To: design team
Subject: kick-off, floor-standing coolant distribution unit

Data-centre customers are moving to liquid-cooled servers. They need a cabinet that pumps clean coolant through the servers' cold plates and passes the heat to the building's water without mixing the two. We plan 200 a year.

**Duty**
- 800 kW, with coolant leaving no more than 10 K above the incoming facility water.
- 800 l/min of 25% propylene glycol, with 2 bar left for the racks. Nothing over 50 micron may reach the cold plates.
- Facility water: 800 l/min, carrying scale and pipe debris. We may lose 1.2 bar of it.
- Both circuits are rated 10 bar and tested at 15.
- It runs day and night. Full flow must continue while any one pump or coolant filter is replaced.

**Site**
- It is rolled into a gap 1,050 mm wide in a rack row. Limits are 1,750 mm deep over everything and 2,600 mm high to the pipe connections.
- Neighbours block both sides, so service is from the front and rear aisles only. Doors lock and open at least 100 degrees.
- Four hoses come from overhead, ending in 4 in clamp ferrules to ISO 2852. Each may pull 500 N sideways.
- At most 1,500 kg filled.
- Supply: 400 V three-phase, 40 A.
- It must not pass air from one aisle to the other.
- A leak inside must be caught and reported before it reaches the floor.

**Cost**
Parts and labour under 45,000 euros. At this volume I won't sign for press tools or moulds.

**Shop**
We are a usual maker of cooling plant: lathes, mills and saws, welding bays, tube benders, plate rolls, laser, turret punch and press brakes, powder coating, pickling, and panel wiring. Regular suppliers cover castings, mouldings, extrusions, rubber, springs, galvanising, pumps, heat exchangers, valves, instruments and switchgear.

Please come back with a layout, the sums behind it and an honest list of what still needs testing.

---

**What the numbers ask for**

I size for 900 kW and 900 l/min on both sides, so that the brief's 800 is not the edge. In 4 in tube with a 97.6 mm bore, 0.015 m³/s over 0.00748 m² is 2.0 m/s. A 3 in tube (72 mm bore) would already run at 3.3 m/s at 800 l/min, with 2.7 times that velocity head. All main pipework therefore keeps the size of the ports.

The mechanical cases are 10 bar in both circuits, 15 bar on test, a hose pulling each port, and the whole mass on castors.

**One exchanger, two complete pump branches**

A copper-brazed plate pack of 30 m² does the heat transfer. At 900 kW and a mean difference near 10 K it must reach 900,000 / (30 × 10) = 3,000 W/m²K. A gasketed pack could be opened for cleaning, but it needs a heavy bolted frame and costs more. The brazed pack serves the cost aim, and a 270 micron strainer protects it.

For continuous running I choose two pumps that each give the full flow. Three at half duty would be smaller, but they add a third set of valves, filter and tank, and the cost aim is against that. Two branches stand at x = ±200 mm, within the 857 mm between the posts.

Each branch has a hand valve, pump, check valve, bellows, 50 micron basket and second hand valve. Shutting the two valves frees one branch while the other runs. Coolant trapped between them swells as it warms, so each branch has its own relief valve, after the check valve. It lifts at 10 bar, above the 8.5 that the loop can reach, and blows down into the tray.

**Pumps that stand in their tanks**

Pump and motor together are 1,023 mm long. Laid flat, they do not fit the 965 mm between the exchanger's ports and the rear door. At the full 1,750 mm depth about 120 mm would be left, too little for one elbow and its ferrule. So each multistage pump hangs upright in its own buffer tank with the motor on top.

The tank is 273 × 6 mm 316L tube, 390 mm long. Beside the 108.4 mm nozzle hole the mean hoop stress at 10 bar is 1 × 261 × 390 / (2 × 6 × 281.6) = 30 MPa. The flat base is 20 mm thick: 1.24 × 1 × 130.5² / 20² = 53 MPa. At 8 mm it would reach 330 MPa, beyond yield.

Each set stands on channel bearers with captive nuts, because the tray closes them off from below. A third bearer between these two carries the set as it slides out to the rear. It weighs about 150 kg, so a lift trolley receives it, which comes as service kit. A screw in a tapped hole in each rear post holds the trolley against the push of about 150 × 9.81 × 0.3 = 440 N.

**Head and pressure**

At 238 US gpm the exchanger (Cv 95) takes (238/95)² = 6.3 psi, or 0.43 bar. Filter, check valve and hand valves add about 0.2, and pipes bring my estimate to 0.8 bar. A 3.4 bar pump leaves 2.6, of which I count on 2.5 for the racks. Hydraulic power is 0.015 × 340,000 = 5.1 kW, so a 7.5 kW motor needs a pump of at least 68% efficiency.

The loop's relief valve sits on the return and lifts at 4 bar. With an estimated 4.5 bar from a pump running against a shut valve, the loop stays at 8.5, which is 1.5 below the rating; a 5 bar setting would leave only 0.5. It blows back into the make-up tank, so coolant is not lost.

The 24 l expansion vessel is charged to 1.8 bar and the loop filled to 2. The vessel may rise to 3.1 before the relief valve comes near lifting, so it takes up 24 × 2.8 × (1 / 3.0 − 1 / 4.1) = 6.0 l. Coolant swells by about 1.5% from 20 to 50 °C, so the loop may hold 400 l, about 130 of them in the unit. Racks and pipes with more than 270 l need a further vessel.

On the water side, a control valve with a reduced seat (Cv 120) takes 0.27 bar. That is about a third of the circuit's loss, enough for it to govern the flow.

**Joints within a 160 mm pitch**

The exchanger's ports are 160 mm apart, and three of the roof ports keep that pitch. A DN100 flange is 220 mm across and would overlap its neighbour; an ISO 2852 ferrule is 119 mm. So every 4 in joint that must open is a V-band clamp over an EPDM gasket. The 6 in basket lids see 1 × π/4 × 146.4² = 16.8 kN at 10 bar and get two-bolt clamps rated 20 bar.

A channel between the top rails holds the four port pipes. The supply pipe turns only 178 mm below its strap, so a 500 N pull 118 mm above becomes about 830 N there. Rounded up to 850 N, four such loads at mid-span give 42 MPa.

**A frame that takes screws anywhere**

Posts are 40 × 140 mm and side rails 40 × 100 mm box section, all with 5 mm walls, which hold six turns of an M5 thread. Covers, panels and roof need no nuts. Each castor is rated 750 kg, so two on a diagonal can carry the 1,500 kg limit.

**Keeping water, electricity and air apart**

The control box hangs high at the front, its floor 1,336 mm up, closed against spray. The isolator has its own case below, so nothing in the box is live when it is off except, for some minutes, the drives' shrouded capacitors. Each motor's lead runs through a padlockable switch of its own, on the rear post beside its pump.

A stainless V-shaped tray falls 0.5 degrees to the front. The leak sensor lies beyond the drain at the low end, and the drain stands 2 mm proud, so a leak wets the sensor first.

One motor and the box give off 1,250 W. At a 15 K rise that is 1,250 / (1.2 × 1,005 × 15) = 0.069 m³/s. Air enters by 280 slots in the rear door and leaves through the roof. Each of two roof fans is rated 0.113 m³/s in free air. The front door has no vents.

**Doors for narrow access**

Concealed hinges keep the shut doors within the cabinet's width. A sliding stay stops each at 110 degrees, and a three-point latch holds it shut. The coolant filters' lids face the rear door and the strainer's faces the front.

**Making 200 a year without tooling**

- Frame: sawn stock sections, drilled in jigs, MIG-welded and powder-coated.
- Outer sheets: 1.5 mm steel, laser-cut and, where they need it, folded. The rear door is punched on the turret because of its slots. Their edges are brushed by hand in the flat.
- Wetted spools: sawn 316L tube with stock elbows, tees and ferrules, TIG-welded and passivated. Tube ends stay square.
- Small lines: 16 mm tube, bent at two diameters' radius.
- Bought: exchanger, pumps, valves, instruments, castors, handles and switchgear.

**Order of assembly**

Weld and coat the frame, then fit castors. Bolt down the exchanger, set in the pump sets, and clamp pipework upward from them; the bellows and the bypass hose take up tolerances. Add the make-up set and its pipes, then the exchanger's other pipework, the relief lines and the instruments. Slide in the tray, hang the control box, isolator and motor switches, then fit baskets and lids. Pressure-test before covers, doors, roof and panels go on.

**Check against the brief**

The model still lacks the second strainer, the floor anchors, the front door's seal, the skirt under the cabinet, the drain's hose or catch tank and, as loose kit, the trolley and the foam strips; they, the pricing and your answers to the questions below hold up its release.

- 800 kW at 10 K: exchanger rated 900 kW; to be tested.
- 800 l/min with 2 bar for racks: 2.5 bar at 900 l/min by estimate; to be tested, with the pump's efficiency.
- Filtration: 50 micron baskets; that this rating is absolute must be confirmed.
- Facility loss of 1.2 bar: estimated 0.9 at 900 l/min; to be tested.
- 10 bar, 15 on test: to be tested on every unit, with relief valves and the make-up pump's line plugged and the vessel shut off. The pressure ratings of the V-band clamps, pumps, valves, flow meters and vents and the 10 bar transmitters' overload rating must be confirmed.
- Pump or filter replaced while running: met by pumps of 900 l/min each where 800 are asked, the valves in each branch and the lockable switch in each motor's lead. A breaker for each drive would not do alone, as it sits in the live control box.
- Size: met, 948 of 1,050 mm wide over screw heads, 1,568 of 1,750 deep over handles, 2,346 of 2,600 high.
- Doors: met, 110 degrees against the 100 asked, and locked by key.
- Service from the aisles: met for pump sets, baskets and switchgear; missed for most other parts, such as the exchanger, check valves, flow meters, control valve and expansion vessel, which go in from the side, so for them the unit must be stopped, freed from its hoses and floor anchors and rolled out of the row, and the racks go without its cooling meanwhile. Do you accept that, or must I rearrange the pipework at more cost? The port valves' levers are about 700 mm inside the rear door and the pump sets' front bolts about 430, both a long reach.
- Ports: met, 4 in ISO 2852. Hose pull: 42 MPa of bending in the bridge, whose steel yields at 235; its twist, as the straps pull above the channel's web, is to be worked out, and the joints below it are to be tested. Together the four tip the cabinet with 2 × 2.35 = 4.7 kNm against 13.3 × (0.386 − 0.048) = 4.5 from its weight when it stands on its wheels and they trail inward. It would tip, and on its lowered feet it has little to spare, so it must be anchored to the floor: missed until brackets that can be drilled and bolted from the aisles are worked out.
- 1,500 kg filled: about 1,360 estimated, without the second strainer and its valves; to be weighed with them.
- 40 A: about 30 A estimated; to be tested.
- Air between aisles: missed as drawn, and to be tested once closed. There is a 7 mm gap round the front door, so the fans draw some air there too: the gap needs a seal, whose section is to be worked out, as the door's hinged edge swings to within 2 mm of the covers. The 140 mm under the cabinet needs a removable skirt at the rear, clear of the drain; how it is held past the swivelling castors is to be worked out too. Of the row's 1,050 mm the cabinet's 940 mm leave 55 open on each side, and up to 65 on one if it stands 10 off the middle. Soft flame-retardant foam strips 80 mm thick, which come with the unit, are pressed in there from the aisle. The roof fans blow out the rear aisle's air 420 mm behind the cabinet's front, so whatever parts the aisles above the row must pass ahead of them: does yours, or must I move the fans back?
- Leak caught and reported: missed as drawn, and to be tested once the drain is led away. The drain tube ends open under the front, so a leak that rises over its rim would reach the floor: it needs a hose to a building drain or a catch tank, to be settled with you.
- Cost: not costed; parts and labour must be priced against the 45,000 euros before release. The brazed exchanger, stock fittings and untooled sheet serve it.

I see two weak spots. Cleaning the strainer shuts off the facility water and so stops the cooling, which misses your call to run day and night; a second in parallel, with shut-off valves and a relief valve for each, must prevent that, its room and cost to be worked out. The exchanger and control valve have no spare, so a failure of either can stop the cooling. That stays open until you say whether another unit can take over the racks or I must double these parts.

design.py (build123d, millimetres) builds the pieces and their assembly, and ends with product, the parts list, where each made piece names the folder of its shop programs. Its other words: bodies: what moves as one, the first standing still; joins: how the copies of a body hold; joints: a tree, each at 0 in the pose drawn; stops: copies that meet at the end of a range; loops: pins that close a linkage; rolls: how it runs on the floor; cables: drawn only; order: each copy with the way it comes from, and how far; show: about six seconds of the product at work; along: threaded on before the wire is fixed; yearly: how many are made in a year; spec: the ratings, loads, sizes and flows of such a product. Part 1 of 4:

FILE: design.py
"""Floor-standing liquid-to-liquid coolant distribution unit, 900 kW."""
from math import asin, cos, degrees, radians, sin, sqrt, tan

from build123d import *


# Cabinet
WIDTH, DEPTH, TOP, BOTTOM = 940, 1500, 2290, 140
HEIGHT, MID = TOP - BOTTOM, (TOP + BOTTOM) / 2
SHEET, SEAM = 1.5, 1
EDGE = 0.3  # break on the cut edges of the outer sheets, brushed in the flat
FACE_Y, COVER_W, COVER_LIP = 728, 100, 30
WING, WING_ROOT, WING_TIP = 45, 415, 370  # depth, and half heights at root and tip
ROOF_DROP, ROOF_SCREW_Y = 50, (-500, 0, 500)
SIDE_SCREW_Y, SIDE_SCREW_Z = 613, (380, 947, 1513, 2080)
RAIL_SCREW_Y, LOW_SCREW_Z, HIGH_SCREW_Z = (-428, 0, 428), 158, 2220
LIP_SCREW_Z, ROOF_PLAY = (260, 2220), 1
HOOK_Y, HOOK_Z, HOOK_HOLE, HOOK_SLIDE, HOOK_NOSE = (-214, 214), 2215, 25, 10, 7
ROOF_FANS, ROOF_FAN_D, ROOF_FAN_SCREWS, MAINS_AT = [(-230, -330), (230, -330)], 172, 190, (0, -420)
M5_CLEAR, M6_CLEAR, M10_CLEAR, PANEL_HOLE, CONTACT_T, CLINCH_D = 6, 6.6, 11, 7, 1.1, 6.4

# Frame of stock sections
TUBE_W, TUBE_WALL, TUBE_R, UPRIGHT_D, RAIL_H = 40, 5, 7.5, 140, 100
TUBE_X, UPRIGHT_Y = WIDTH / 2 - SHEET - TUBE_W / 2, FACE_Y - SHEET - UPRIGHT_D / 2
INNER_X, FRAME_TOP, BED = TUBE_X - TUBE_W / 2, TOP - SHEET, BOTTOM + RAIL_H
RAIL_L, UPRIGHT_L = 2 * UPRIGHT_Y - UPRIGHT_D, HEIGHT - 2 * SHEET
BEARER_W, CHANNEL_H, CHANNEL_T = 80, 50, 5
BEARER_Y, BEARER_HOLES = (-660, -240, 320, 660), (60, 220, 340)

# Castors, tray and drain
CASTOR_X, CASTOR_Y, CASTOR_HOLES, CASTOR_PLATE = 386, 670, 70, 7
PAD_W, PAD_D, PAD_T, PAD_SHIFT = 178, 140, 12, (7, -14)  # the pad closes the whole foot of its post
CASTOR_H, WHEEL_D, TRAIL, FOOT_Y, FOOT_LIFT, FOOT_PITCH = BOTTOM - PAD_T, 75, 48, 25, 22, 2
TRAY_D, TRAY_HALVES, TRAY_SLOPE, TRAY_FALL = 1400, [(303, 23), (543, 18)], 1.25, 0.5  # width and rim of each half
VALLEY_X, VALLEY_Z, TRAY_END, TRAY_SCREW, COLLAR_T = 120, 150, (850, 48, 25), (310, 713), 6
TRAY_END_Y = TRAY_D / 2 + 0.1
DRAIN_D, DRAIN_WALL, DRAIN_R, DRAIN_DROP, DRAIN_L = 20, 4, 30, 69, 175
DRAIN_AT, DRAIN_WEIR, LEAK_Y = (30, -550), 2, -665  # from the valley; the weir keeps the sensor wet

# Doors
DOOR_T, DOOR_R, DOOR_Y, DOOR_OPEN = 13.5, 3, DEPTH / 2 - SHEET, 110
SKIN_LEFT, SKIN_RIGHT, SKIN_H = -447, 466, 2144
WINDOW, WINDOW_Z, BEZEL, DISPLAY = (290, 230), 1650, (278, 218), (226, 170)
LIGHT, LIGHT_X, LIGHT_Z, LIGHT_STUDS, LIGHT_SLOT = (780, 26), 10, 205, 810, 10
VENT, VENT_PITCH, VENT_COUNT, VENT_Z = (80, 8), (100, 20), (7, 20), (700, 1200)
STIFFENER, STIFFENER_X, STIFFENER_R = (30, 20, 2090), 358, 3
PIVOT_X, PIVOT_Y, HINGE_Z, LEAF_T, LUG_T, HINGE_FREE = 461, -740, (400, MID, 2190), 12, 6, 115
STAY_L, STAY_AT, TRACK_X, TRACK_Y, TRACK_W = 380, (-250, 28), (-835, -45), 3, 20  # places from the hinge's axis
STAY_Z = (1300, 2275)  # front and rear, each beside a hinge; the unribbed front door is stopped level with its handle
PIN_D, PIN_HOLE, PIN_HEAD, GROOVE_D, GROOVE_W, WASHER_T = 6, 6.3, 9, 4, 0.75, 1.6
LATCH_X, LATCH_Z, HANDLE_SCREWS, LEVER_Y, LEVER_OUT, KEY_Z = -434, 1238, (-40, -75), -21, 35, -110
HANDLE_HOLE, STUD_D = 20.5, 6
CAM_Y, ROD_Y, LINK_T, KEEPER_L, KEEPER_SCREWS = 8, 11.5, 3, 78, [(47, 6), (67, 6)]  # behind the door's inner face
CRANK, TONGUE, TONGUE_W, SQUARE, HOOK_X, ROD_L, ROD_W, GUIDE_Z = 20, 46, 26, 8, 32, 900, 14, 890
BUFFER_D, BUFFER_H, BUFFER_X, BUFFER_Z = 14, 22, -20, 700  # squeezed by 3
HINGE_PLAY, HINGE_GRIP, LINK_GRIP = 1, LEAF_T + WASHER_T + LUG_T, ROD_Y + LINK_T - CAM_Y
POST_X, KEEPER_Z = -INNER_X - LATCH_X, CRANK + ROD_L + 3
ROD_X = POST_X + LINK_T / 2
KEEPERS = [("Rod keeper", KEEPER_Z, -1), ("Rod keeper", -KEEPER_Z, 1), ("Cam keeper", -TONGUE_W / 2 - 0.5, 1)]  # root, and the way the finger points
EARTH_X, EARTH_Z, SKIN_EARTH_Z = 395, 1100, 1140

# Pipework with clamp ends to ISO 2852, the 6 in to ASME BPE (tube, wall, flange, groove circle, ferrule length)
MAIN, LARGE, SMALL = (101.6, 2, 119, 110, 28), (152.4, 3, 167, 156.5, 28), (38.1, 1.6, 50.5, 43.5, 38)
RIM, TAPER, GAP, GASKET_T = 2.85, tan(radians(20)), 2, 2.4
PIPE_D, BORE, FERRULE_L, ELBOW_R = MAIN[0], MAIN[0] - 2 * MAIN[1], MAIN[4], 100
VALVE_L, CHECK_L, CHECK_LIFT, METER_L, BELLOWS_L, SENSOR_L, HEADER_L = 90, 130, 30, 250, 180, 140, 70
CONTROL_SEAT, LEVER_L, STEM_TURN, STEM_TILT = 55, 135, 25, 30
CONE_L, CONE_LAND, BRANCH_H, CAP_T, EAR_R, EAR_T = 70, 15, 100, 12, 112, 14
SCREENS = {"Filter": (315, 180, 1), "Strainer": (250, SENSOR_L + ELBOW_R - CONE_L, -1)}  # shell length, place of the outlet, and its side: up or down
FILTER_Y, FILTER_Z, STRAINER_Z, PORT_TOP, STUB_R, HOSE_X, HOSE_R = 628, 1700, 1130, 2346, 82, 330, 110
G_HALF, G_PITCH, G_CORE, G_LENGTH = 20.955, 1.814, 19.15, 14  # G1/2, ISO 228
BOSS_D, BOSS_H, BOSS_THREAD, SPIGOT_D, SPIGOT_L, BOSS_INSET = 32, 26, 22, 25, 5, 35  # the tap's lead leaves 16 of full thread
PORT_PITCH, LOW_Z, HIGH_Z, PORT_Y, PACK = 160, 370, 940, -218, (300, 360, 700)  # exchanger
TANK_Y = (BEARER_Y[2] + BEARER_Y[3]) / 2
TANK_D, TANK_WALL, TANK_H, TANK_PLATE, TANK_BOLTS = 273, 6, 390, 20, (280, 340)
TANK_BOLT_HOLE, WASHER_M10_T = 14, 2  # the tank shifts to meet its pipes
NOZZLE, NOZZLE_HOLE, NOZZLE_Z, OUTLET_R, OUTLET_Z = (108, 5, 70), 108.4, LOW_Z - BED - TANK_PLATE, 190, 790
FLANGE_D, FLANGE_PCD, FLANGE_BOLTS, FLANGE_BORE, PUMP_FLANGE = 350, 310, 8, 200, 20
PUMP_GASKET_T, PUMP_GAP, SADDLE_T = 3, 2.5, 5
PUMP_Z = BED + 2 * TANK_PLATE + TANK_H + PUMP_GAP
JOINTS = 2 * (FERRULE_L + GAP)  # what the two clamp joints add to the length of a valve or meter
RISER_Y, COLUMN_Y = PORT_Y + GAP + FERRULE_L + ELBOW_R, TANK_Y - OUTLET_R - GAP - FERRULE_L - ELBOW_R
HEADER_Y, HEADER_Z = COLUMN_Y + ELBOW_R + CONE_L + SCREENS["Filter"][1], FILTER_Z + BRANCH_H + JOINTS + VALVE_L + ELBOW_R
SUPPLY_Y, FEED_RISE = HEADER_Y - 2 * ELBOW_R - HEADER_L - JOINTS - VALVE_L, sqrt(4 * ELBOW_R ** 2 - PORT_PITCH ** 2)
BYPASS_Z, INLET_Z = HIGH_Z + ELBOW_R + 1.5 * SENSOR_L + JOINTS + METER_L, STRAINER_Z + ELBOW_R + SENSOR_L
RISER_L = FILTER_Z - OUTLET_Z - 2 * ELBOW_R - JOINTS - CHECK_L - GAP - BELLOWS_L - SENSOR_L
FEED_L = STRAINER_Z - BRANCH_H - JOINTS - VALVE_L - ELBOW_R - FEED_RISE - LOW_Z
PORT_FEET = {"Port tube": BYPASS_Z + SENSOR_L / 2 + JOINTS + VALVE_L, "Inlet tube": INLET_Z + JOINTS + VALVE_L, "Supply tube": HEADER_Z + ELBOW_R}
PORTS = [(0, RISER_Y), (0, SUPPLY_Y), (-2 * PORT_PITCH, RISER_Y), (-PORT_PITCH, RISER_Y)]  # return, supply, water in, water out
BRIDGE_Y, BRIDGE_Z, STRAP_Z = (RISER_Y + SUPPLY_Y) / 2, 2200, 2228
STRAP, FILTER_STRAP = (58, (SUPPLY_Y - RISER_Y - BEARER_W) / 2), (83, 80)  # from the pipe's axis to a U-bolt's legs, and to its channel

# Expansion and make-up set
DECK_X, DECK_Y, DECK, DECK_T = 265, -410, (320, 560), 5
RESERVE, RESERVE_Y, RESERVE_T = (300, 220, 460), -530, 2
VESSEL_Y, VESSEL_H, VESSEL_FEET = -270, 480, 220
FILL_PUMP_AT, FILL_PUMP_H, FILL_SCREWS, FILLER_AT, LEVEL_AT = (-80, 0), 70, 120, (100, -60), (100, 60)
LID_Z = BED + 2 * DECK_T + RESERVE[2]
LINE_D, LINE_WALL, LINE_R, SOCKET_Z = 16, 1.5, 32, 12
RELIEF_OUTLET, RETURN_AT, RELIEF_RUN_Z, DISCHARGE_L, LONG_DISCHARGE_L = (18, 28), (0, 70), 950, 860, 1222
TAP_Y = [PORT_Y + GAP + FERRULE_L + d for d in (BOSS_INSET, SENSOR_L - BOSS_INSET)]
TAP_Z, FILL_X = LOW_Z + PIPE_D / 2 + BOSS_H + SOCKET_Z, DECK_X + FILL_PUMP_AT[0]
EXPANSION_PATH = [(0, TAP_Y[1], TAP_Z), (0, TAP_Y[1], 815), (DECK_X, VESSEL_Y, 815), (DECK_X, VESSEL_Y, BED + DECK_T + VESSEL_H + SOCKET_Z)]
FILL_PATH = [(0, TAP_Y[0], TAP_Z), (0, TAP_Y[0], 860), (FILL_X, TAP_Y[0], 860), (FILL_X, RESERVE_Y, 860), (FILL_X, RESERVE_Y, LID_Z + FILL_PUMP_H + SOCKET_Z)]
RELIEF_X, RELIEF_Z, RETURN_Y = PIPE_D / 2 + BOSS_H + RELIEF_OUTLET[1], HIGH_Z + ELBOW_R + BOSS_INSET - RELIEF_OUTLET[0], RESERVE_Y + RETURN_AT[1]
RELIEF_PATH = [(RELIEF_X, RISER_Y, RELIEF_Z), (RELIEF_X, RISER_Y, RELIEF_RUN_Z), (RELIEF_X, RETURN_Y, RELIEF_RUN_Z),
               (DECK_X, RETURN_Y, RELIEF_RUN_Z), (DECK_X, RETURN_Y, LID_Z - 25)]

# Control box, with places from the middle of its lower front edge
BOX_W, BOX_D, BOX_H, BOX_T, SHIM_T = 760, 260, 900, 2, 2
BOX_Z, BOX_BOLT_Y = FRAME_TOP - CHANNEL_H - SHIM_T - BOX_H, FACE_Y + BEARER_Y[0]
LID_W, LID_H, LID_T, LID_PIVOT, LID_OPEN = 746, BOX_H - 2 * (BOX_T + WASHER_T) - 1, 20, (362, 10), 116
JAMB_W, LIP_Y, CAM_SEAT, FOAM, LOCK_X, LOCK_Z, LOCK_FLATS = 38, 8.5, 28, (15, 10), -310, (200, 700), 20  # the lip presses the foam in by 3
MOUTH_X, MOUTH_Z = BOX_W / 2 - BOX_T - JAMB_W, BOX_H / 2 - BOX_T - JAMB_W
SCREEN_Z, SCREEN_SCREWS, SCREEN_T = WINDOW_Z - BOX_Z, (264, 150), 16
PLATE, PLATE_T, PLATE_SCREWS, STANDOFF_L = (660, 780), 5, (620, 740), 12
PLATE_Y = BOX_D - STANDOFF_L - PLATE_T
DRIVE_X, DRIVE_Z, DRIVE_SCREWS, DIN_X, DIN_Z, DIN_L, DIN_SCREWS = (90, 250), 290, (120, 314), -160, (660, 380, 170), 330, 290
FAN_Y, FAN_HOLES, FAN_BORE, MAT_T, EXHAUST_Z, DEW_AT, BOX_EARTH = 185, 105, 114, 8, 760, (-60, 215), (-300, 30)
SIGNAL_GLANDS, POWER_GLANDS = [(x, 215) for x in (-300, -240, -180, -120)], [(x, 150) for x in (-180, -120, -60)]
GLAND_D, BUSH_D = 32, 22
ISOLATOR_AT, ISOLATOR_CASE, ISOLATOR_SCREWS = (-60, BOX_BOLT_Y + BEARER_W / 2, -140), (120, 160, 80), (140, 120)
SWITCH_Z, SWITCH_CASE, SWITCH_SCREWS = 1510, (80, 120, 80), (108, 80)  # motor switches, on the rear posts
TROLLEY_AT = (700, 270)  # y and z of the hole in each rear post that holds the pump sets' trolley

UP, CUT, FLIP = (Align.CENTER, Align.CENTER, Align.MIN), Mode.SUBTRACT, Rot(180, 0, 0)
X, Y, Z = Vector(1, 0, 0), Vector(0, 1, 0), Vector(0, 0, 1)


# Features that many pieces share
def facing(origin, z, x=None):
    return Plane(origin, x_dir=x, z_dir=z).location


def grid(w, h, x=0, y=0):
    return [(x + i * w / 2, y + j * h / 2) for i in (-1, 1) for j in (-1, 1)]


def block(x0, x1, y0, y1, z0, z1, mode=Mode.ADD):
    with Locations((x0, y0, z0)):
        Box(x1 - x0, y1 - y0, z1 - z0, align=Align.MIN, mode=mode)


def peg(d, start, run, mode=Mode.ADD):
    with Locations(facing(start, run)):
        Cylinder(d / 2, run.length, align=UP, mode=mode)


def holes(d, points):
    with Locations(*points):
        Circle(d / 2, mode=CUT)


def turned(*outline):
    with BuildPart() as p:
        with BuildSketch(Plane.XZ):
            Polygon(*outline, align=None)
        revolve(axis=Axis.Z)
    return p.part


def hexagon(flats, z0, z1):
    with BuildPart() as p:
        with BuildSketch(Plane.XY.offset(z0)):
            RegularPolygon(flats / 2, 6, major_radius=False)
        extrude(amount=z1 - z0)
    return p.part


def angle(a, b, t, r=None):
    """Section of folded sheet with legs along +x and +y; the inside radius is one thickness unless given."""
    with BuildSketch() as s:
        Polygon((0, 0), (a, 0), (a, t), (t, t), (t, b), (0, b), align=None)
        fillet(s.vertices().sort_by_distance((0, 0, 0))[0], (r or t) + t)
        fillet(s.vertices().sort_by_distance((t, t, 0))[0], r or t)
    return s.sketch


def trough(w, h, t, r=None):
    with BuildSketch() as s:
        with Locations((-w / 2, 0)):
            add(angle(w / 2, h, t, r))
        mirror(about=Plane.YZ)
    return s.sketch


def brushed(sheet, edge):
    """Breaks a sheet's cut edges on both sides, but not its round holes. An edge of 0 leaves it as it is cut."""
    with BuildPart() as p:
        add(sheet)
        if edge:
            across = {e for e in p.edges() if abs(e.length - SHEET) < 0.001}
            cut = p.faces().filter_by(lambda f: across.intersection(f.edges()))
            chamfer([e for e in cut.edges() if e not in across and not e.is_closed], edge)
    return p.part


def opening(outline, edge):
    """What a window takes out of a sheet below z = 0, with the breaks on both its rims."""
    with BuildPart() as p:
        extrude(outline, amount=-SHEET / 2)
        if edge:
            with BuildSketch():
                offset(outline, edge, kind=Kind.INTERSECTION)
            extrude(amount=-edge, taper=45)
        mirror(about=Plane.XY.offset(-SHEET / 2))
    return p.part


def pan(w, h, depth, r, edge=0):
    """A door: its face lies in the XZ plane, four flanges point to +y."""
    with BuildPart() as p:
        for plane, across, along in ((Plane.XY, w, h), (Plane.ZY, h, w)):
            with BuildSketch(plane):
                add(trough(across, depth, SHEET, r))
            add(brushed(extrude(amount=along / 2 - SHEET - r, both=True, mode=Mode.PRIVATE), edge))
    return p.part


def box_tube(w, h, length, plane, wall=TUBE_WALL, r=TUBE_R):
    with BuildPart() as p:
        with BuildSketch(plane):
            RectangleRounded(w, h, r)
            RectangleRounded(w - 2 * wall, h - 2 * wall, r - wall, mode=CUT)
        extrude(amount=length / 2, both=True)
    return p.part


def channel():
    with BuildPart() as p:
        block(-INNER_X, INNER_X, -BEARER_W / 2, BEARER_W / 2, 0, CHANNEL_H)
        block(-INNER_X, INNER_X, CHANNEL_T - BEARER_W / 2, BEARER_W / 2 - CHANNEL_T, CHANNEL_T, CHANNEL_H, CUT)
    return p.part


def wing(root, way):
    return [(root, -WING_ROOT), (root + way * WING, -WING_TIP), (root + way * WING, WING_TIP), (root, WING_ROOT)][::way]


# Frame
def upright_holes(out, inner):
    """Start and run of each tapped hole: in the outer wall, the front wall and the inner wall."""
    return ([((out * TUBE_W / 2, UPRIGHT_Y - SIDE_SCREW_Y, z - BOTTOM), X * -out * TUBE_WALL) for z in SIDE_SCREW_Z]
            + [((0, -UPRIGHT_D / 2, z - BOTTOM), Y * TUBE_WALL) for z in LIP_SCREW_Z]
            + [((-out * TUBE_W / 2, UPRIGHT_Y + y, z - BOTTOM), X * out * TUBE_WALL) for y, z in inner])


# Motor switches and trolley; the front posts are the same pieces, and there these holes stay free
REAR_TAPS = [(-y, z) for y, z in [*grid(*SWITCH_SCREWS, UPRIGHT_Y, SWITCH_Z), TROLLEY_AT]]
HINGE_POST_HOLES = upright_holes(1, [(-SIDE_SCREW_Y, EARTH_Z)] + REAR_TAPS)
LATCH_POST_HOLES = upright_holes(-1, [(SHEET - DOOR_Y + y, LATCH_Z + root + s * z) for _, root, s in KEEPERS for y, z in KEEPER_SCREWS] + REAR_TAPS)
LOW_RAIL_HOLES = [((TUBE_W / 2, y, LOW_SCREW_Z - BOTTOM - RAIL_H / 2), -X * TUBE_WALL) for y in RAIL_SCREW_Y]
TOP_RAIL_HOLES = [((TUBE_W / 2, y, HIGH_SCREW_Z - FRAME_TOP + RAIL_H / 2), -X * TUBE_WALL) for y in RAIL_SCREW_Y]
TOP_RAIL_HOLES += [((0, y, RAIL_H / 2), -Z * TUBE_WALL) for y in ROOF_SCREW_Y]
HOOK_HOLES = [((TUBE_W / 2, y, HOOK_Z - FRAME_TOP + RAIL_H / 2), -X * TUBE_WALL) for y in HOOK_Y]
BEARER_DRILL = [((s * x, 0, 0), Z * CHANNEL_T) for x in BEARER_HOLES for s in (-1, 1)]
FILTER_DRILL = [((side * 2 * ELBOW_R + s * FILTER_STRAP[0], 0, 0), Z * CHANNEL_T) for side in (-1, 1) for s in (-1, 1)]
BRIDGE_DRILL = [((x + s * STRAP[0], side * BEARER_W / 2, STRAP_Z - BRIDGE_Z), -Y * side * CHANNEL_T)
                for x, y in PORTS for side in [1 if y > BRIDGE_Y else -1] for s in (-1, 1)]
PAD_HOLES = grid(CASTOR_HOLES, CASTOR_HOLES, *PAD_SHIFT)
PAD_TRAY_HOLE = (TRAY_SCREW[0] - CASTOR_X + PAD_SHIFT[0], CASTOR_Y + PAD_SHIFT[1] - TRAY_SCREW[1])


def drilled(stock, d, places):
    with BuildPart() as p:
        add(stock)
        for start, run in places:
            peg(d, start, run, CUT)
    return p.part


def make_hinge_post():
    return drilled(box_tube(TUBE_W, UPRIGHT_D, UPRIGHT_L, Plane.XY.offset(UPRIGHT_L / 2)), 5, HINGE_POST_HOLES)

def make_latch_post():
    return drilled(box_tube(TUBE_W, UPRIGHT_D, UPRIGHT_L, Plane.XY.offset(UPRIGHT_L / 2)), 5, LATCH_POST_HOLES)


def make_low_rail():
    return drilled(box_tube(TUBE_W, RAIL_H, RAIL_L, Plane.XZ), 5, LOW_RAIL_HOLES)


def make_top_rail():
    return drilled(drilled(box_tube(TUBE_W, RAIL_H, RAIL_L, Plane.XZ), 5, TOP_RAIL_HOLES), HOOK_HOLE, HOOK_HOLES)


def make_bearer():
    return drilled(channel(), M10_CLEAR, BEARER_DRILL)


def make_filter_bearer():
    return drilled(channel(), M10_CLEAR, FILTER_DRILL)


def make_pipe_bridge():
    return drilled(channel(), M10_CLEAR, BRIDGE_DRILL)


def make_castor_pad():
    with BuildPart() as p:
        with BuildSketch():
            RectangleRounded(PAD_W, PAD_D, 5)
            holes(8, PAD_HOLES)
            holes(5, [PAD_TRAY_HOLE])
        extrude(amount=PAD_T / 2, both=True)
    return p.part


# Covers and panels
def make_right_cover(edge=EDGE):
    """Corner cover at the front right and rear left; its side lies in the YZ plane."""
    with BuildPart() as p:
        with BuildSketch(Plane.XY.rotated((0, 0, 90))):
            add(angle(COVER_W, COVER_LIP, SHEET))
        extrude(amount=HEIGHT / 2, both=True)
        with BuildSketch(Plane.YZ):
            Polygon(*wing(COVER_W, 1), align=None)
        extrude(amount=-SHEET)
        for z in SIDE_SCREW_Z[1:3]:
            peg(PANEL_HOLE, (0, FACE_Y - SIDE_SCREW_Y, z - MID), -X * SHEET, CUT)
        for z in LIP_SCREW_Z:
            peg(PANEL_HOLE, (TUBE_X - WIDTH / 2, 0, z - MID), Y * SHEET, CUT)
    return brushed(p.part, edge)


def make_left_cover(edge=EDGE):
    return make_right_cover(edge).mirror(Plane.YZ)


PANEL_SCREWS = [(y, z) for y in RAIL_SCREW_Y for z in (LOW_SCREW_Z, HIGH_SCREW_Z)]
PANEL_SCREWS += [(s * SIDE_SCREW_Y, z) for s in (-1, 1) for z in SIDE_SCREW_Z[::3]]

def make_side_panel(edge=EDGE):
    half, top = FACE_Y - COVER_W - SEAM, HEIGHT / 2 - ROOF_DROP - SEAM
    with BuildPart() as p:
        with BuildSketch(Plane.YZ):
            with Locations((-half, -HEIGHT / 2)):
                Rectangle(2 * half, top + HEIGHT / 2, align=Align.MIN)
            for s in (-1, 1):
                Polygon(*wing(s * half, -s), align=None, mode=CUT)
            holes(PANEL_HOLE, [(y, z - MID) for y, z in PANEL_SCREWS])
        extrude(amount=-SHEET)
    return brushed(p.part, edge)


def make_panel_hook():
    """Carries the unscrewed panel in the top rail. Its nose lets it slide out for a grip, then it is lifted off."""
    neck, sole = TUBE_WALL + HOOK_SLIDE, 0.5 - HOOK_HOLE / 2
    with BuildPart() as p:
        with BuildSketch(Plane.XZ):
            Polygon((0, 4), (-neck - 6, 4), (-neck - 6, sole - HOOK_NOSE), (-neck, sole - HOOK_NOSE), (-neck, sole), (0, sole), align=None)
        extrude(amount=LINK_T / 2, both=True)
    return p.part


def make_roof(edge=EDGE):
    with BuildPart() as p:
        with BuildSketch(Plane.XZ.rotated((0, 180, 0))):
            add(trough(WIDTH + 2 * ROOF_PLAY, ROOF_DROP, SHEET))
        extrude(amount=FACE_Y - COVER_W - SEAM, both=True)
        block(2 * SHEET - WIDTH / 2, WIDTH / 2 - 2 * SHEET, 2 - FACE_Y, FACE_Y - 2, -SHEET, 0)
        with BuildSketch():
            with Locations(*PORTS):
                Circle(MAIN[2] / 2 + 2)
            with Locations(MAINS_AT):
                Circle(GLAND_D / 2 + 0.25)
            with Locations(*ROOF_FANS):
                Circle(ROOF_FAN_D / 2 + 1)
                with GridLocations(ROOF_FAN_SCREWS, ROOF_FAN_SCREWS, 2, 2):
                    Circle(CLINCH_D / 2)
            with Locations(*[(s * TUBE_X, y) for s in (-1, 1) for y in ROOF_SCREW_Y]):
                Circle(PANEL_HOLE / 2)
        extrude(amount=-SHEET, mode=CUT)
    return brushed(p.part, edge)


def make_roof_fan():
    """Stands on z = 0 and blows upward between two guards, under a hood."""
    r = ROOF_FAN_D / 2
    with BuildPart() as p:
        with BuildSketch():
            RectangleRounded(ROOF_FAN_SCREWS + 20, ROOF_FAN_SCREWS + 20, 10)
            holes(M5_CLEAR, grid(ROOF_FAN_SCREWS, ROOF_FAN_SCREWS))
        extrude(amount=3)
        peg(ROOF_FAN_D, (0, 0, 0), -Z * 55)
        peg(ROOF_FAN_D - 6, (0, 0, 0), -Z * 52, CUT)
        with BuildSketch():
            with GridLocations(0, 9, 1, 17):
                Rectangle(ROOF_FAN_D, 7)
            Circle(r - 5, mode=Mode.INTERSECT)
        extrude(amount=55, both=True, mode=CUT)
        peg(70, (0, 0, -53), Z * 45)
        with Locations((0, 0, -26)), PolarLocations(55, 5):
            Box(46, 36, 2, rotation=(45, 0, 0))
        for x, y in grid(ROOF_FAN_D - 20, ROOF_FAN_D - 20):
            peg(10, (x, y, 3), Z * 27)
        block(-r, r, -r, r, 30, 32)
    return p.part


# Doors, hinges and latches
def door(edge):
    with BuildPart() as p:
        add(pan(WIDTH, HEIGHT, DOOR_T, DOOR_R, edge))
        with BuildSketch(Plane.XZ):
            with Locations((LATCH_X, LATCH_Z - MID)):
                Circle(HANDLE_HOLE / 2)
                with Locations(*[(0, z) for z in HANDLE_SCREWS]):
                    Circle(M5_CLEAR / 2)
            with Locations((EARTH_X, EARTH_Z - MID)):
                Circle(STUD_D / 2)
        extrude(amount=-SHEET, mode=CUT)
    return p.part


def window_and_slot():
    with BuildSketch() as s:
        with Locations((0, WINDOW_Z - MID)):
            Rectangle(*WINDOW)
        with Locations((LIGHT_X, LIGHT_Z - MID)):
            Rectangle(*LIGHT)
    return s.sketch


def make_front_door(edge=EDGE):
    windows = opening(window_and_slot(), edge)
    with BuildPart() as p:
        add(door(edge))
        with Locations(Plane.XZ):
            add(windows, mode=CUT)
        with BuildSketch(Plane.XZ):
            with Locations((LIGHT_X, LIGHT_Z - MID)), GridLocations(LIGHT_STUDS, 0, 2, 1):
                Circle(STUD_D / 2)
            with Locations((EARTH_X, SKIN_EARTH_Z - MID)):
                Circle(PANEL_HOLE / 2)
        extrude(amount=-SHEET, mode=CUT)
    return p.part


def make_rear_door(edge=EDGE):
    vent = opening(SlotOverall(*VENT), edge)
    with BuildPart() as p:
        add(door(edge))
        with Locations(Plane.XZ), Locations(*[(0, z - MID) for z in VENT_Z]), GridLocations(*VENT_PITCH, *VENT_COUNT):
            add(vent, mode=CUT)
    return p.part


def make_door_stiffener():
    return box_tube(*STIFFENER, Plane.XY, SHEET, STIFFENER_R)


def make_door_skin(edge=EDGE):
    with BuildPart() as p:
        with BuildSketch(Plane.XZ):
            with Locations((SKIN_LEFT, -SKIN_H / 2)):
                Rectangle(SKIN_RIGHT - SKIN_LEFT, SKIN_H, align=Align.MIN)
            Polygon(*wing(SKIN_LEFT, 1), align=None, mode=CUT)
            add(window_and_slot(), mode=CUT)
        extrude(amount=SHEET)
    return brushed(p.part, edge)


def make_diffuser():
    with BuildPart() as p:
        Box(LIGHT[0] - 3, LIGHT[1] - 1.5, 2 * SHEET, align=UP)
    return p.part


def make_hinge_leaf():
    """Gooseneck on the post. The stay stops the door before its edge reaches the back of the arm."""
    flange_x, flange_y, turn = WIDTH / 2 - SHEET - PIVOT_X, DOOR_T - DOOR_Y - PIVOT_Y, radians(HINGE_FREE)
    back, root = round(flange_x * sin(turn) + flange_y * cos(turn), 1), INNER_X - PIVOT_X
    with BuildPart() as p:
        with BuildSketch() as s:
            Polygon((0, back), (root, back), (root, 55), (root - 16, 55), (root - 16, -6), (0, -6), align=None)
            fillet([s.vertices().sort_by_distance(c)[0] for c in ((root, back, 0), (root - 16, -6, 0))], 5)
            Circle(6)
            holes(PIN_HOLE, [(0, 0)])
        extrude(amount=LEAF_T)
    return p.part


def make_hinge_lug():
    side, front, back = WIDTH / 2 - SHEET - PIVOT_X, SHEET - DOOR_Y - PIVOT_Y, 6
    with BuildPart() as p:
        with BuildSketch():
            Polygon((-60, front), (side - DOOR_R, front), (side, front + DOOR_R), (side, back - 2), (side - 2, back), (-30, back), (-60, 0), align=None)
            holes(PIN_HOLE, [(0, 0)])
        extrude(amount=LUG_T)
    return p.part


def slider(opening):
    """Where the stay's pin stands along its track, from the hinge's axis."""
    x, y, _ = Vector(STAY_AT).rotate(Axis.Z, -opening)
    return x - sqrt(STAY_L ** 2 - (y - TRACK_Y) ** 2)


def make_stay_track():
    """Its slot's near end stops the door; it also stiffens the door across its width."""
    near, far = round(slider(DOOR_OPEN) - (PIN_HOLE - PIN_D) / 2, 1), round(slider(0)) - 5
    with BuildPart() as p:
        with BuildSketch():
            with Locations((TRACK_X[0], TRACK_Y)):
                Rectangle(TRACK_X[1] - TRACK_X[0], TRACK_W, align=(Align.MIN, Align.CENTER))
            SlotCenterPoint(((near + far) / 2, TRACK_Y), (near, TRACK_Y), PIN_HOLE, mode=CUT)
        extrude(amount=LINK_T)
    return p.part


def make_stay_bar():
    with BuildPart() as p:
        with BuildSketch():
            SlotCenterPoint((STAY_L / 2, 0), (0, 0), 16)
            holes(PIN_HOLE, [(0, 0), (STAY_L, 0)])
        extrude(amount=LINK_T)
    return p.part


def make_stay_lug():
    root = BEARER_Y[0] - BEARER_W / 2 - PIVOT_Y - STAY_AT[1]
    with BuildPart() as p:
        with BuildSketch():
            Polygon((-25, root), (-10, -10), (10, -10), (25, root), align=None)
            holes(PIN_HOLE, [(0, 0)])
        extrude(amount=LINK_T)
    return p.part


def pin_outline(grip):
    """Headed pin with a groove for a DIN 6799 clip of 4."""
    r, tip = PIN_D / 2, -grip - GROOVE_W - 2
    return [(0, tip), (r - 0.5, tip), (r, tip + 0.5), (r, -grip - GROOVE_W), (GROOVE_D / 2, -grip - GROOVE_W), (GROOVE_D / 2, -grip),
            (r, -grip), (r, 0), (PIN_HEAD / 2, 0), (PIN_HEAD / 2, 2), (0, 2)]


def make_hinge_pin():
    return turned(*pin_outline(HINGE_GRIP + HINGE_PLAY))


def make_link_pin():
    return turned(*pin_outline(LINK_GRIP))


def make_latch_cam():
    with BuildPart() as p:
        with BuildSketch(Plane.XZ):
            SlotCenterToCenter(2 * CRANK, 18, rotation=90)
            SlotCenterPoint(((TONGUE - TONGUE_W / 2) / 2, 0), (0, 0), TONGUE_W)
            Rectangle(SQUARE + 0.2, SQUARE + 0.2, mode=CUT)
            holes(PIN_HOLE, [(0, CRANK), (0, -CRANK)])
        extrude(amount=-LINK_T)
    return p.part


def make_latch_rod():
    with BuildPart() as p:
        with BuildSketch(Plane.XZ):
            edge = [(0, 0), (0, 40), (ROD_X, 150), (ROD_X, ROD_L)]
            Polygon(*[(x + ROD_W / 2, z) for x, z in edge], *[(x - ROD_W / 2, z) for x, z in edge[::-1]], align=None)
            Circle(ROD_W / 2)
            holes(PIN_HOLE, [(0, 0)])
        extrude(amount=LINK_T / 2, both=True)
    return p.part


def make_rod_guide():
    with BuildPart() as p:
        with BuildSketch(Plane.YZ):
            add(angle(ROD_Y + LINK_T + 3.5, 25, SHEET))
        extrude(amount=11, both=True)
        block(-ROD_W / 2 - 0.5, ROD_W / 2 + 0.5, ROD_Y - 0.5, ROD_Y + LINK_T + 0.5, 0, SHEET, CUT)
    return p.part


def hook(face, back):
    """A finger between door and bolt. Its ramp draws the door in as the bolt comes down to the root at z = 0."""
    with BuildSketch() as s:
        Polygon((2, -12), (back, -12), (back, 24), (18, 24), (18, 0), (face - 0.2, 0), (face - 0.2, 8), (4, 19), (2, 19), align=None)
    return s.sketch


# The keepers' slots let them be set 2.5 in or out
def make_rod_keeper():
    with BuildPart() as p:
        with BuildSketch(Plane.YZ):
            add(hook(ROD_Y, KEEPER_L))
            with Locations(*KEEPER_SCREWS):
                SlotOverall(10, M5_CLEAR, mode=CUT)
        extrude(amount=LINK_T / 2, both=True)
    return p.part


def make_cam_keeper():
    """A joggled bracket: foot on the post, web across, hook beside the tongue."""
    web, foot, reach, t = 31, -LINK_T / 2, HOOK_X - ROD_X, LINK_T
    with BuildPart() as p:
        block(foot, foot + t, web + 2 * t, KEEPER_L, -12, 24)
        block(foot + 2 * t, reach - t, web, web + t, -12, 24)
        for x, y, turn in ((foot + 2 * t, web + 2 * t, 180), (reach - t, web - t, 0)):
            with BuildSketch(Plane.XZ.rotated((0, 0, turn))), Locations((t, -12)):
                Rectangle(t, 36, align=Align.MIN)
            with Locations((x, y)):
                add(revolve(axis=Axis.Z, revolution_arc=90, mode=Mode.PRIVATE))
        with BuildSketch(Plane.YZ.offset(reach)):
            add(hook(CAM_Y, web - LINK_T))
        extrude(amount=LINK_T)
        with BuildSketch(Plane.YZ), Locations(*KEEPER_SCREWS):
            SlotOverall(10, M5_CLEAR)
        extrude(amount=LINK_T, both=True, mode=CUT)
    return p.part


def make_handle_housing():
    with BuildPart() as p:
        with BuildSketch(Plane.XZ), Locations((0, -58)):
            Rectangle(35, 168)
        extrude(amount=12, taper=15)
        with BuildSketch(Plane.YZ):
            Polygon((-12, 12), (-12, 22), (-25, 14), (-25, 12), align=None)
        extrude(amount=12, both=True)
        peg(20, (0, 0, 0), Y * (SHEET + CAM_Y - 0.2))
        peg(12.2, (0, -12, 0), Y * (12 + SHEET + CAM_Y), CUT)
        block(-9.3, 9.3, -12, -3, KEY_Z - 21, KEY_Z + 19, CUT)
        for z in HANDLE_SCREWS:
            peg(5, (0, 0, z), -Y * 11, CUT)
    return p.part


def make_handle_spindle():
    seat = SHEET + CAM_Y
    with BuildPart() as p:
        peg(20, (0, -12.1, 0), -Y * 3)
        peg(12, (0, -12.1, 0), Y * (12.1 + seat))
        block(-SQUARE / 2, SQUARE / 2, seat, seat + LINK_T - 0.2, -SQUARE / 2, SQUARE / 2)
        block(-4, 4, LEVER_Y - 5, -15, -5, 5)
        peg(4, (-11, LEVER_Y, 0), X * 22)
        peg(5, (0, seat + LINK_T, 0), -Y * 13, CUT)
    return p.part


def make_handle_lever():
    with BuildPart() as p:
        block(-12, 12, LEVER_Y - 5.5, LEVER_Y + 5.5, KEY_Z - 26, 0)
        fillet(p.edges().filter_by(Axis.Z).group_by(Axis.Y)[0], 5)
        peg(11, (-12, LEVER_Y, 0), X * 24)
        block(-9, 9, LEVER_Y, -4, KEY_Z - 16, KEY_Z + 16)
        block(-4.2, 4.2, LEVER_Y - 6, LEVER_Y + 6, -9, 6, CUT)
        peg(4.1, (-12, LEVER_Y, 0), X * 24, CUT)
    return p.part


def make_key_cylinder():
    with BuildPart() as p:
        peg(20, (0, LEVER_Y - 5.5, KEY_Z), -Y * 9)
        fillet(p.edges().sort_by(Axis.Y)[0], 2)
        block(-1, 1, LEVER_Y - 15, LEVER_Y - 9, KEY_Z - 5, KEY_Z + 5, CUT)
    return p.part


def make_light_bar():
    with BuildPart() as p:
        Box(LIGHT[0] + 8, LIGHT[1] + 12, 10, align=UP)
        Box(LIGHT_STUDS + 20, 20, 3, align=UP)
        with BuildSketch():  # a round hole places the bar, and a slot takes up the scatter between its studs
            with Locations((LIGHT_STUDS / 2, 0)):
                Circle(M6_CLEAR / 2)
            with Locations((-LIGHT_STUDS / 2, 0)):
                SlotOverall(LIGHT_SLOT, M6_CLEAR)
        extrude(amount=3, mode=CUT)
    return p.part


# Levelling castor
def make_castor_plate():
    with BuildPart() as p:
        with BuildSketch():
            RectangleRounded(95, 95, 8)
            holes(9, grid(CASTOR_HOLES, CASTOR_HOLES))
        extrude(amount=-CASTOR_PLATE)
        peg(30, (0, 0, -CASTOR_PLATE), -Z * 13)
    return p.part


def make_castor_fork():
    axle = WHEEL_D / 2 - CASTOR_H
    with BuildPart() as p:
        peg(76, (0, 0, -CASTOR_PLATE - 0.1), -Z * 22)
        with BuildSketch(Plane.YZ):
            Polygon((20, -24), (-42, -24), (-66, -42), (-66, axle), (-56, axle - 14), (20, axle - 14), align=None)
        extrude(amount=27, both=True)
        peg(26, (-33, -TRAIL, axle), X * 66)
        peg(72, (0, FOOT_Y, -60), -Z * 44)
        peg(WHEEL_D + 6, (-17, -TRAIL, axle), X * 34, CUT)
        block(-30, 30, -6, 30, -60, -32, CUT)
        peg(44, (0, FOOT_Y, -42), -Z * 10)
        peg(22, (0, FOOT_Y, -26), -Z * 36)
        peg(12, (-20, -TRAIL, axle), X * 40)
        peg(30.2, (0, 0, 0), -Z * 20.2, CUT)
        peg(56.4, (0, FOOT_Y, FOOT_LIFT - CASTOR_H), Z * 10, CUT)
        peg(16, (0, FOOT_Y, -30), -Z * 70, CUT)
    return p.part


def make_castor_foot():
    sole = FOOT_LIFT - CASTOR_H
    return turned((0, sole), (28, sole), (28, sole + 10), (8, sole + 10), (8, -32), (0, -32))


def make_castor_wheel():
    with BuildPart() as p:
        peg(WHEEL_D, (-16.5, 0, 0), X * 33)
        fillet(p.edges().filter_by(GeomType.CIRCLE), 6)
        peg(12.1, (-17, 0, 0), X * 34, CUT)
    return p.part


# Drip tray: a shallow V that falls to the front
def tray_half(w, rim):
    with BuildPart() as p:
        for inset, mode in ((0, Mode.ADD), (SHEET, CUT)):
            block(inset - w, 0, -TRAY_D / 2, TRAY_D / 2, inset, rim, mode)
            fillet(p.edges().filter_by(Axis.Y).sort_by_distance((inset - w, 0, inset))[0], 2 * SHEET - inset)
    return p.part


def make_drip_tray(fold=2 * TRAY_SLOPE):
    """The valley lies along y, and the narrow half is level."""
    with BuildPart() as p:
        for half, turn in zip(TRAY_HALVES, (Rot(0, 0, 180), Rot(0, fold, 0))):
            add(turn * tray_half(*half))
        peg(DRAIN_D + 0.2, (*DRAIN_AT, 0), Z * SHEET, CUT)
    return p.part


def make_tray_end(edge=EDGE):
    w, h, foot = TRAY_END
    with BuildPart() as p:
        with BuildSketch(Plane.YZ):
            add(angle(foot, h, SHEET))
        extrude(amount=w / 2, both=True)
        for s in (-1, 1):
            peg(PANEL_HOLE, (s * TRAY_SCREW[0], TRAY_SCREW[1] - TRAY_END_Y, 0), Z * SHEET, CUT)
    return brushed(p.part, edge)


def make_drain_collar():
    return make_ring(DRAIN_D + 0.1, 50, COLLAR_T)


DRAIN_PATH = [(0, 0, SHEET + DRAIN_WEIR), (0, 0, -DRAIN_DROP), (0, -DRAIN_L, -DRAIN_DROP)]


def bent_tube(path, d, wall, radius):
    with BuildPart() as p:
        with BuildLine() as line:
            FilletPolyline(*path, radius=radius)
        with BuildSketch(Plane(path[0], z_dir=Vector(path[1]) - Vector(path[0]))):
            Circle(d / 2)
            Circle(d / 2 - wall, mode=CUT)
        sweep(path=line.wire())
    return p.part


def make_drain_tube():
    return bent_tube(DRAIN_PATH, DRAIN_D, DRAIN_WALL, DRAIN_R)


def make_expansion_pipe():
    return bent_tube(EXPANSION_PATH, LINE_D, LINE_WALL, LINE_R)


def make_fill_pipe():
    return bent_tube(FILL_PATH, LINE_D, LINE_WALL, LINE_R)

def make_relief_pipe():
    return bent_tube(RELIEF_PATH, LINE_D, LINE_WALL, LINE_R)


# Clamp joints and stock fittings; the flow runs along +z
def clamp_end(size, z=0, way=1):
    """Outline of an ISO 2852 face at z, from the bore over groove, rim and taper to the tube."""
    r, wall, flange, groove = size[0] / 2, size[1], size[2] / 2, size[3] / 2
    points = [(r - wall, 0), (groove - 1.6, 0), (groove, 1.6), (groove + 1.6, 0), (flange, 0), (flange, RIM), (r, RIM + (flange - r) * TAPER)]
    return [(a, z + way * b) for a, b in points][::way]


def make_ferrule(size=MAIN):
    return turned(*clamp_end(size), (size[0] / 2, size[4]), (size[0] / 2 - size[1], size[4]))


def make_gasket(size=MAIN):
    bore, flange, groove, t = size[0] / 2 - size[1], size[2] / 2, size[3] / 2, GASKET_T / 2
    half = [(bore, t), (groove - 1.4, t), (groove, t + 1.4), (groove + 1.4, t), (flange, t)]
    return turned(*[(r, -z) for r, z in half], *half[::-1])


def make_clamp(size=MAIN):
    """V-band with its T-bolt. With the bolt undone it is sprung open over the flanges."""
    lip, flange, (t, bolt) = size[0] / 2 + 2, size[2] / 2, (0.7, 4) if size == SMALL else (1.5, 6)
    crown, heel = GAP / 2 + RIM - TAPER / 10, GAP / 2 + RIM + (flange - lip) * TAPER
    half = [(flange + 0.1, crown), (lip, heel), (lip, heel + t), (flange + 0.1 + t, crown + t)]
    with BuildPart() as p:
        add(turned(*half, *[(r, -z) for r, z in half[::-1]]))
        for y in (-4, 4 - t):
            block(-flange - 2 * bolt - 1, -flange - 0.2, y, y + t, -4, 4)
        peg(bolt, (-flange - bolt - 2, -8, 0), Y * 6 * bolt)
    return p.part


def make_lid_clamp():
    """Half of a cast two-bolt clamp, on the +x side of its slit."""
    lip, flange = LARGE[0] / 2 + 2, LARGE[2] / 2
    crown, heel = GAP / 2 + RIM - TAPER / 10, GAP / 2 + RIM + (flange - lip) * TAPER
    half = [(flange + 0.1, crown), (lip, heel), (lip, EAR_T), (flange + 13, EAR_T)]
    with BuildPart() as p:
        add(turned(*half, *[(r, -z) for r, z in half[::-1]]))
        for s in (-1, 1):
            with Locations((EAR_T / 2, s * (EAR_R - 4), 0)):
                Box(EAR_T, 40, 2 * EAR_T)
            peg(M10_CLEAR, (0, s * EAR_R, 0), X * EAR_T, CUT)
        split(bisect_by=Plane.YZ.offset(2))
    return p.part


def make_lid():
    return turned((0, 0), *clamp_end(LARGE)[1:], (LARGE[0] / 2, CAP_T), (0, CAP_T))


def make_bellows():
    """Takes up the pipework's tolerances and the pump's shaking; two tie rods bear the pressure's thrust."""
    r, crests = PIPE_D / 2, range(50, BELLOWS_L - 40, 16)
    waves = [(r + out, z + dz) for z in crests for out, dz in ((0, -5), (12, -3), (12, 3), (0, 5))]
    with BuildPart() as p:
        add(turned(*clamp_end(MAIN), *waves, *clamp_end(MAIN, BELLOWS_L, -1)))
        with BuildSketch(Plane.XY.offset(26), Plane.XY.offset(BELLOWS_L - 36)):
            Ellipse(100, r + 12)
            Circle(r - 1, mode=CUT)
        extrude(amount=10)
        for s in (-1, 1):
            peg(12, (s * 82, 0, 14), Z * (BELLOWS_L - 28))
    return p.part

def make_bypass_hose():
    y = HEADER_Y - ELBOW_R - HEADER_L / 2
    ends = [(STUB_R + VALVE_L + 2 * GAP, y, HEADER_Z), (STUB_R + GAP, RISER_Y, BYPASS_Z)]
    first, last = (Vector(end) + X * SMALL[4] for end in ends)
    with BuildPart() as p:
        add(bent_tube([first, (HOSE_X, y, HEADER_Z), (HOSE_X, RISER_Y, HEADER_Z), (HOSE_X, RISER_Y, BYPASS_Z), last], 48, 7, HOSE_R))
        with Locations(*[facing(end, X) for end in ends]):
            add(make_ferrule(SMALL))
    return p.part


def make_branch_outlet():
    """Sits on the 6 in shell, whose axis is y; its thick foot makes up for the hole."""
    with BuildPart() as p:
        add(turned((BORE / 2, 40), (56, 40), (56, BRANCH_H - 10), (PIPE_D / 2, BRANCH_H), (BORE / 2, BRANCH_H)))
        peg(LARGE[0] + 0.2, (0, -60, 0), Y * 120, CUT)
    return p.part


def make_elbow():
    with BuildPart() as p:
        with BuildSketch():
            Circle(PIPE_D / 2)
            Circle(BORE / 2, mode=CUT)
        revolve(axis=Axis((ELBOW_R, 0, 0), Y), revolution_arc=90)
    return p.part


def make_tee():
    with BuildPart() as p:
        for d, mode in ((PIPE_D, Mode.ADD), (BORE, CUT)):
            peg(d, (-ELBOW_R, 0, ELBOW_R), X * 2 * ELBOW_R, mode)
            peg(d - 0.1, (0, 0, 0), Z * ELBOW_R, mode)
    return p.part


def make_u_bolt(size, leg, seat):
    with BuildPart() as p:
        with BuildSketch(Plane.YZ), Locations((leg, 0)):
            Circle(leg - size[0] / 2)
        revolve(axis=Axis.Z, revolution_arc=180)
        for s in (-1, 1):
            peg(10, (0, s * leg, 0), X * (seat + 24))
    return p.part


def make_saddle_pad(leg=STRAP[0]):
    with BuildPart() as p:
        with BuildSketch(Plane.YZ):
            RectangleRounded(2 * leg + 26, 36, 4)
            holes(10.5, [(-leg, 0), (leg, 0)])
        extrude(amount=-SADDLE_T)
    return p.part


def make_filter_pad():
    return make_saddle_pad(FILTER_STRAP[0])


# Tubes of the spools: diameter, wall, length
TUBES = {"Sensor tube": (*MAIN[:2], SENSOR_L), "Bypass tube": (*MAIN[:2], SENSOR_L), "Tank shell": (TANK_D, TANK_WALL, TANK_H),
         "Header tube": (*MAIN[:2], HEADER_L), "Riser tube": (*MAIN[:2], RISER_L), "Feed tube": (*MAIN[:2], FEED_L),
         "Tank nozzle": NOZZLE, "Discharge pipe": (LINE_D, LINE_WALL, DISCHARGE_L), "Long discharge pipe": (LINE_D, LINE_WALL, LONG_DISCHARGE_L)}
TUBES |= {f"{kind} shell": (*LARGE[:2], length) for kind, (length, _, _) in SCREENS.items()}
TUBES |= {name: (*MAIN[:2], PORT_TOP - FERRULE_L - foot) for name, foot in PORT_FEET.items()}

# Bosses: the side that each stands on, and its place along the tube
BOSSES = {name: [(X, BOSS_INSET), (X, TUBES[name][2] - BOSS_INSET)] for name in ("Sensor tube", "Bypass tube", "Tank shell")}
BOSSES |= {"Header tube": [(X, HEADER_L / 2), (-Y, HEADER_L / 2)], "Riser tube": [(-X, BOSS_INSET)]}
BOSSES |= {f"{kind} shell": [(X, BOSS_INSET), (X, BOSS_INSET + 55), (-X, BOSS_INSET)] for kind in SCREENS}

# Branch holes: diameter, side and place
BRANCH_HOLE = SMALL[0] + 0.3
BRANCHES = {"Bypass tube": (BRANCH_HOLE, Y, SENSOR_L / 2), "Header tube": (BRANCH_HOLE, Y, HEADER_L / 2), "Tank shell": (NOZZLE_HOLE, -X, NOZZLE_Z)}
BRANCHES |= {f"{kind} shell": (BORE, X * side, at) for kind, (_, at, side) in SCREENS.items()}


def make_tube(name):
    d, wall, length = TUBES[name]
    with BuildPart() as p:
        add(make_ring(d - 2 * wall, d, length))
        for side, z in BOSSES.get(name, []):
            peg(SPIGOT_D, (0, 0, z), side * d, CUT)
        if name in BRANCHES:
            hole, side, z = BRANCHES[name]
            peg(hole, (0, 0, z), side * d, CUT)
    return p.part


def make_boss():
    spigot = SPIGOT_D / 2 - 0.05
    with BuildPart() as p:
        add(turned((G_CORE / 2, -SPIGOT_L), (spigot, -SPIGOT_L), (spigot, 0), (BOSS_D / 2, 0), (BOSS_D / 2, BOSS_H), (G_CORE / 2, BOSS_H)))
        peg(G_HALF, (0, 0, BOSS_H), -Z * BOSS_THREAD, CUT)
    return p.part


# Filter and strainer. The lid presses the basket's open mouth into the inlet cone, so that dirt stays inside it
SHELL_R, BASKET_R, MOUTH, SEAL_L = LARGE[0] / 2 - LARGE[1], 55, -38, 10
CONE_IN = [(BORE / 2, 0), (BORE / 2, CONE_LAND), (SHELL_R, CONE_L - CONE_LAND), (SHELL_R, CONE_L)]


def make_filter_cone():
    return turned(*[(r + size[1], z) for (r, z), size in zip(CONE_IN, (MAIN, MAIN, LARGE, LARGE))], *CONE_IN[::-1])


def make_basket_seal():
    flare, squeeze = (SHELL_R - BORE / 2) / (CONE_L - 2 * CONE_LAND), 1
    seat = [(SHELL_R + flare * (z + CONE_LAND) + squeeze, z) for z in (MOUTH, MOUTH + SEAL_L)]
    return turned((BASKET_R, MOUTH), *seat, (BASKET_R, MOUTH + SEAL_L))


# The cage, with a disc that centres it and a knob; its pleated mesh is left out
def make_basket(kind):
    length, collar = SCREENS[kind][0], MOUTH + SEAL_L
    end, knob = length - 15, length + LARGE[4] + GAP
    with BuildPart() as p:
        peg(2 * BASKET_R, (0, 0, MOUTH), Z * (end - MOUTH))
        peg(2 * BASKET_R + 10, (0, 0, collar), Z * 2)
        peg(2 * BASKET_R - 4, (0, 0, MOUTH), Z * (end - MOUTH), CUT)
        with Locations((0, 0, (collar + end) / 2)), PolarLocations(BASKET_R, 6):
            Box(20, 46, end - collar - 20, mode=CUT)
        peg(2 * SHELL_R - 1.4, (0, 0, end), Z * 3)
        peg(12, (0, 0, end), Z * (knob - end))
        peg(40, (0, 0, knob), -Z * 8)
    return p.part


# Buffer tanks and pumps
FLANGE_HOLES = [(FLANGE_PCD / 2 * cos(a), FLANGE_PCD / 2 * sin(a)) for k in range(FLANGE_BOLTS) for a in [radians((k + 0.5) * 360 / FLANGE_BOLTS)]]
STAGES, STOOL_FOOT, STOOL_H, MOTOR_BOLTS = (-340, -200), 180, 280, grid(152, 152)  # the motor's flange is IEC 60072 FT215


def bolt_ring(bore, bolt, t):
    with BuildPart() as p:
        with BuildSketch():
            Circle(FLANGE_D / 2)
            Circle(bore / 2, mode=CUT)
            holes(bolt, FLANGE_HOLES)
        extrude(amount=t)
    return p.part


def make_tank_flange():
    return bolt_ring(FLANGE_BORE, 12, TANK_PLATE)


def make_pump_gasket():
    return bolt_ring(FLANGE_BORE, 13.5, PUMP_GASKET_T)


def make_tank_base():
    with BuildPart() as p:
        with BuildSketch():
            RectangleRounded(TANK_BOLTS[0] + 50, TANK_BOLTS[1] + 50, 15)
            holes(TANK_BOLT_HOLE, grid(*TANK_BOLTS))
        extrude(amount=TANK_PLATE)
    return p.part
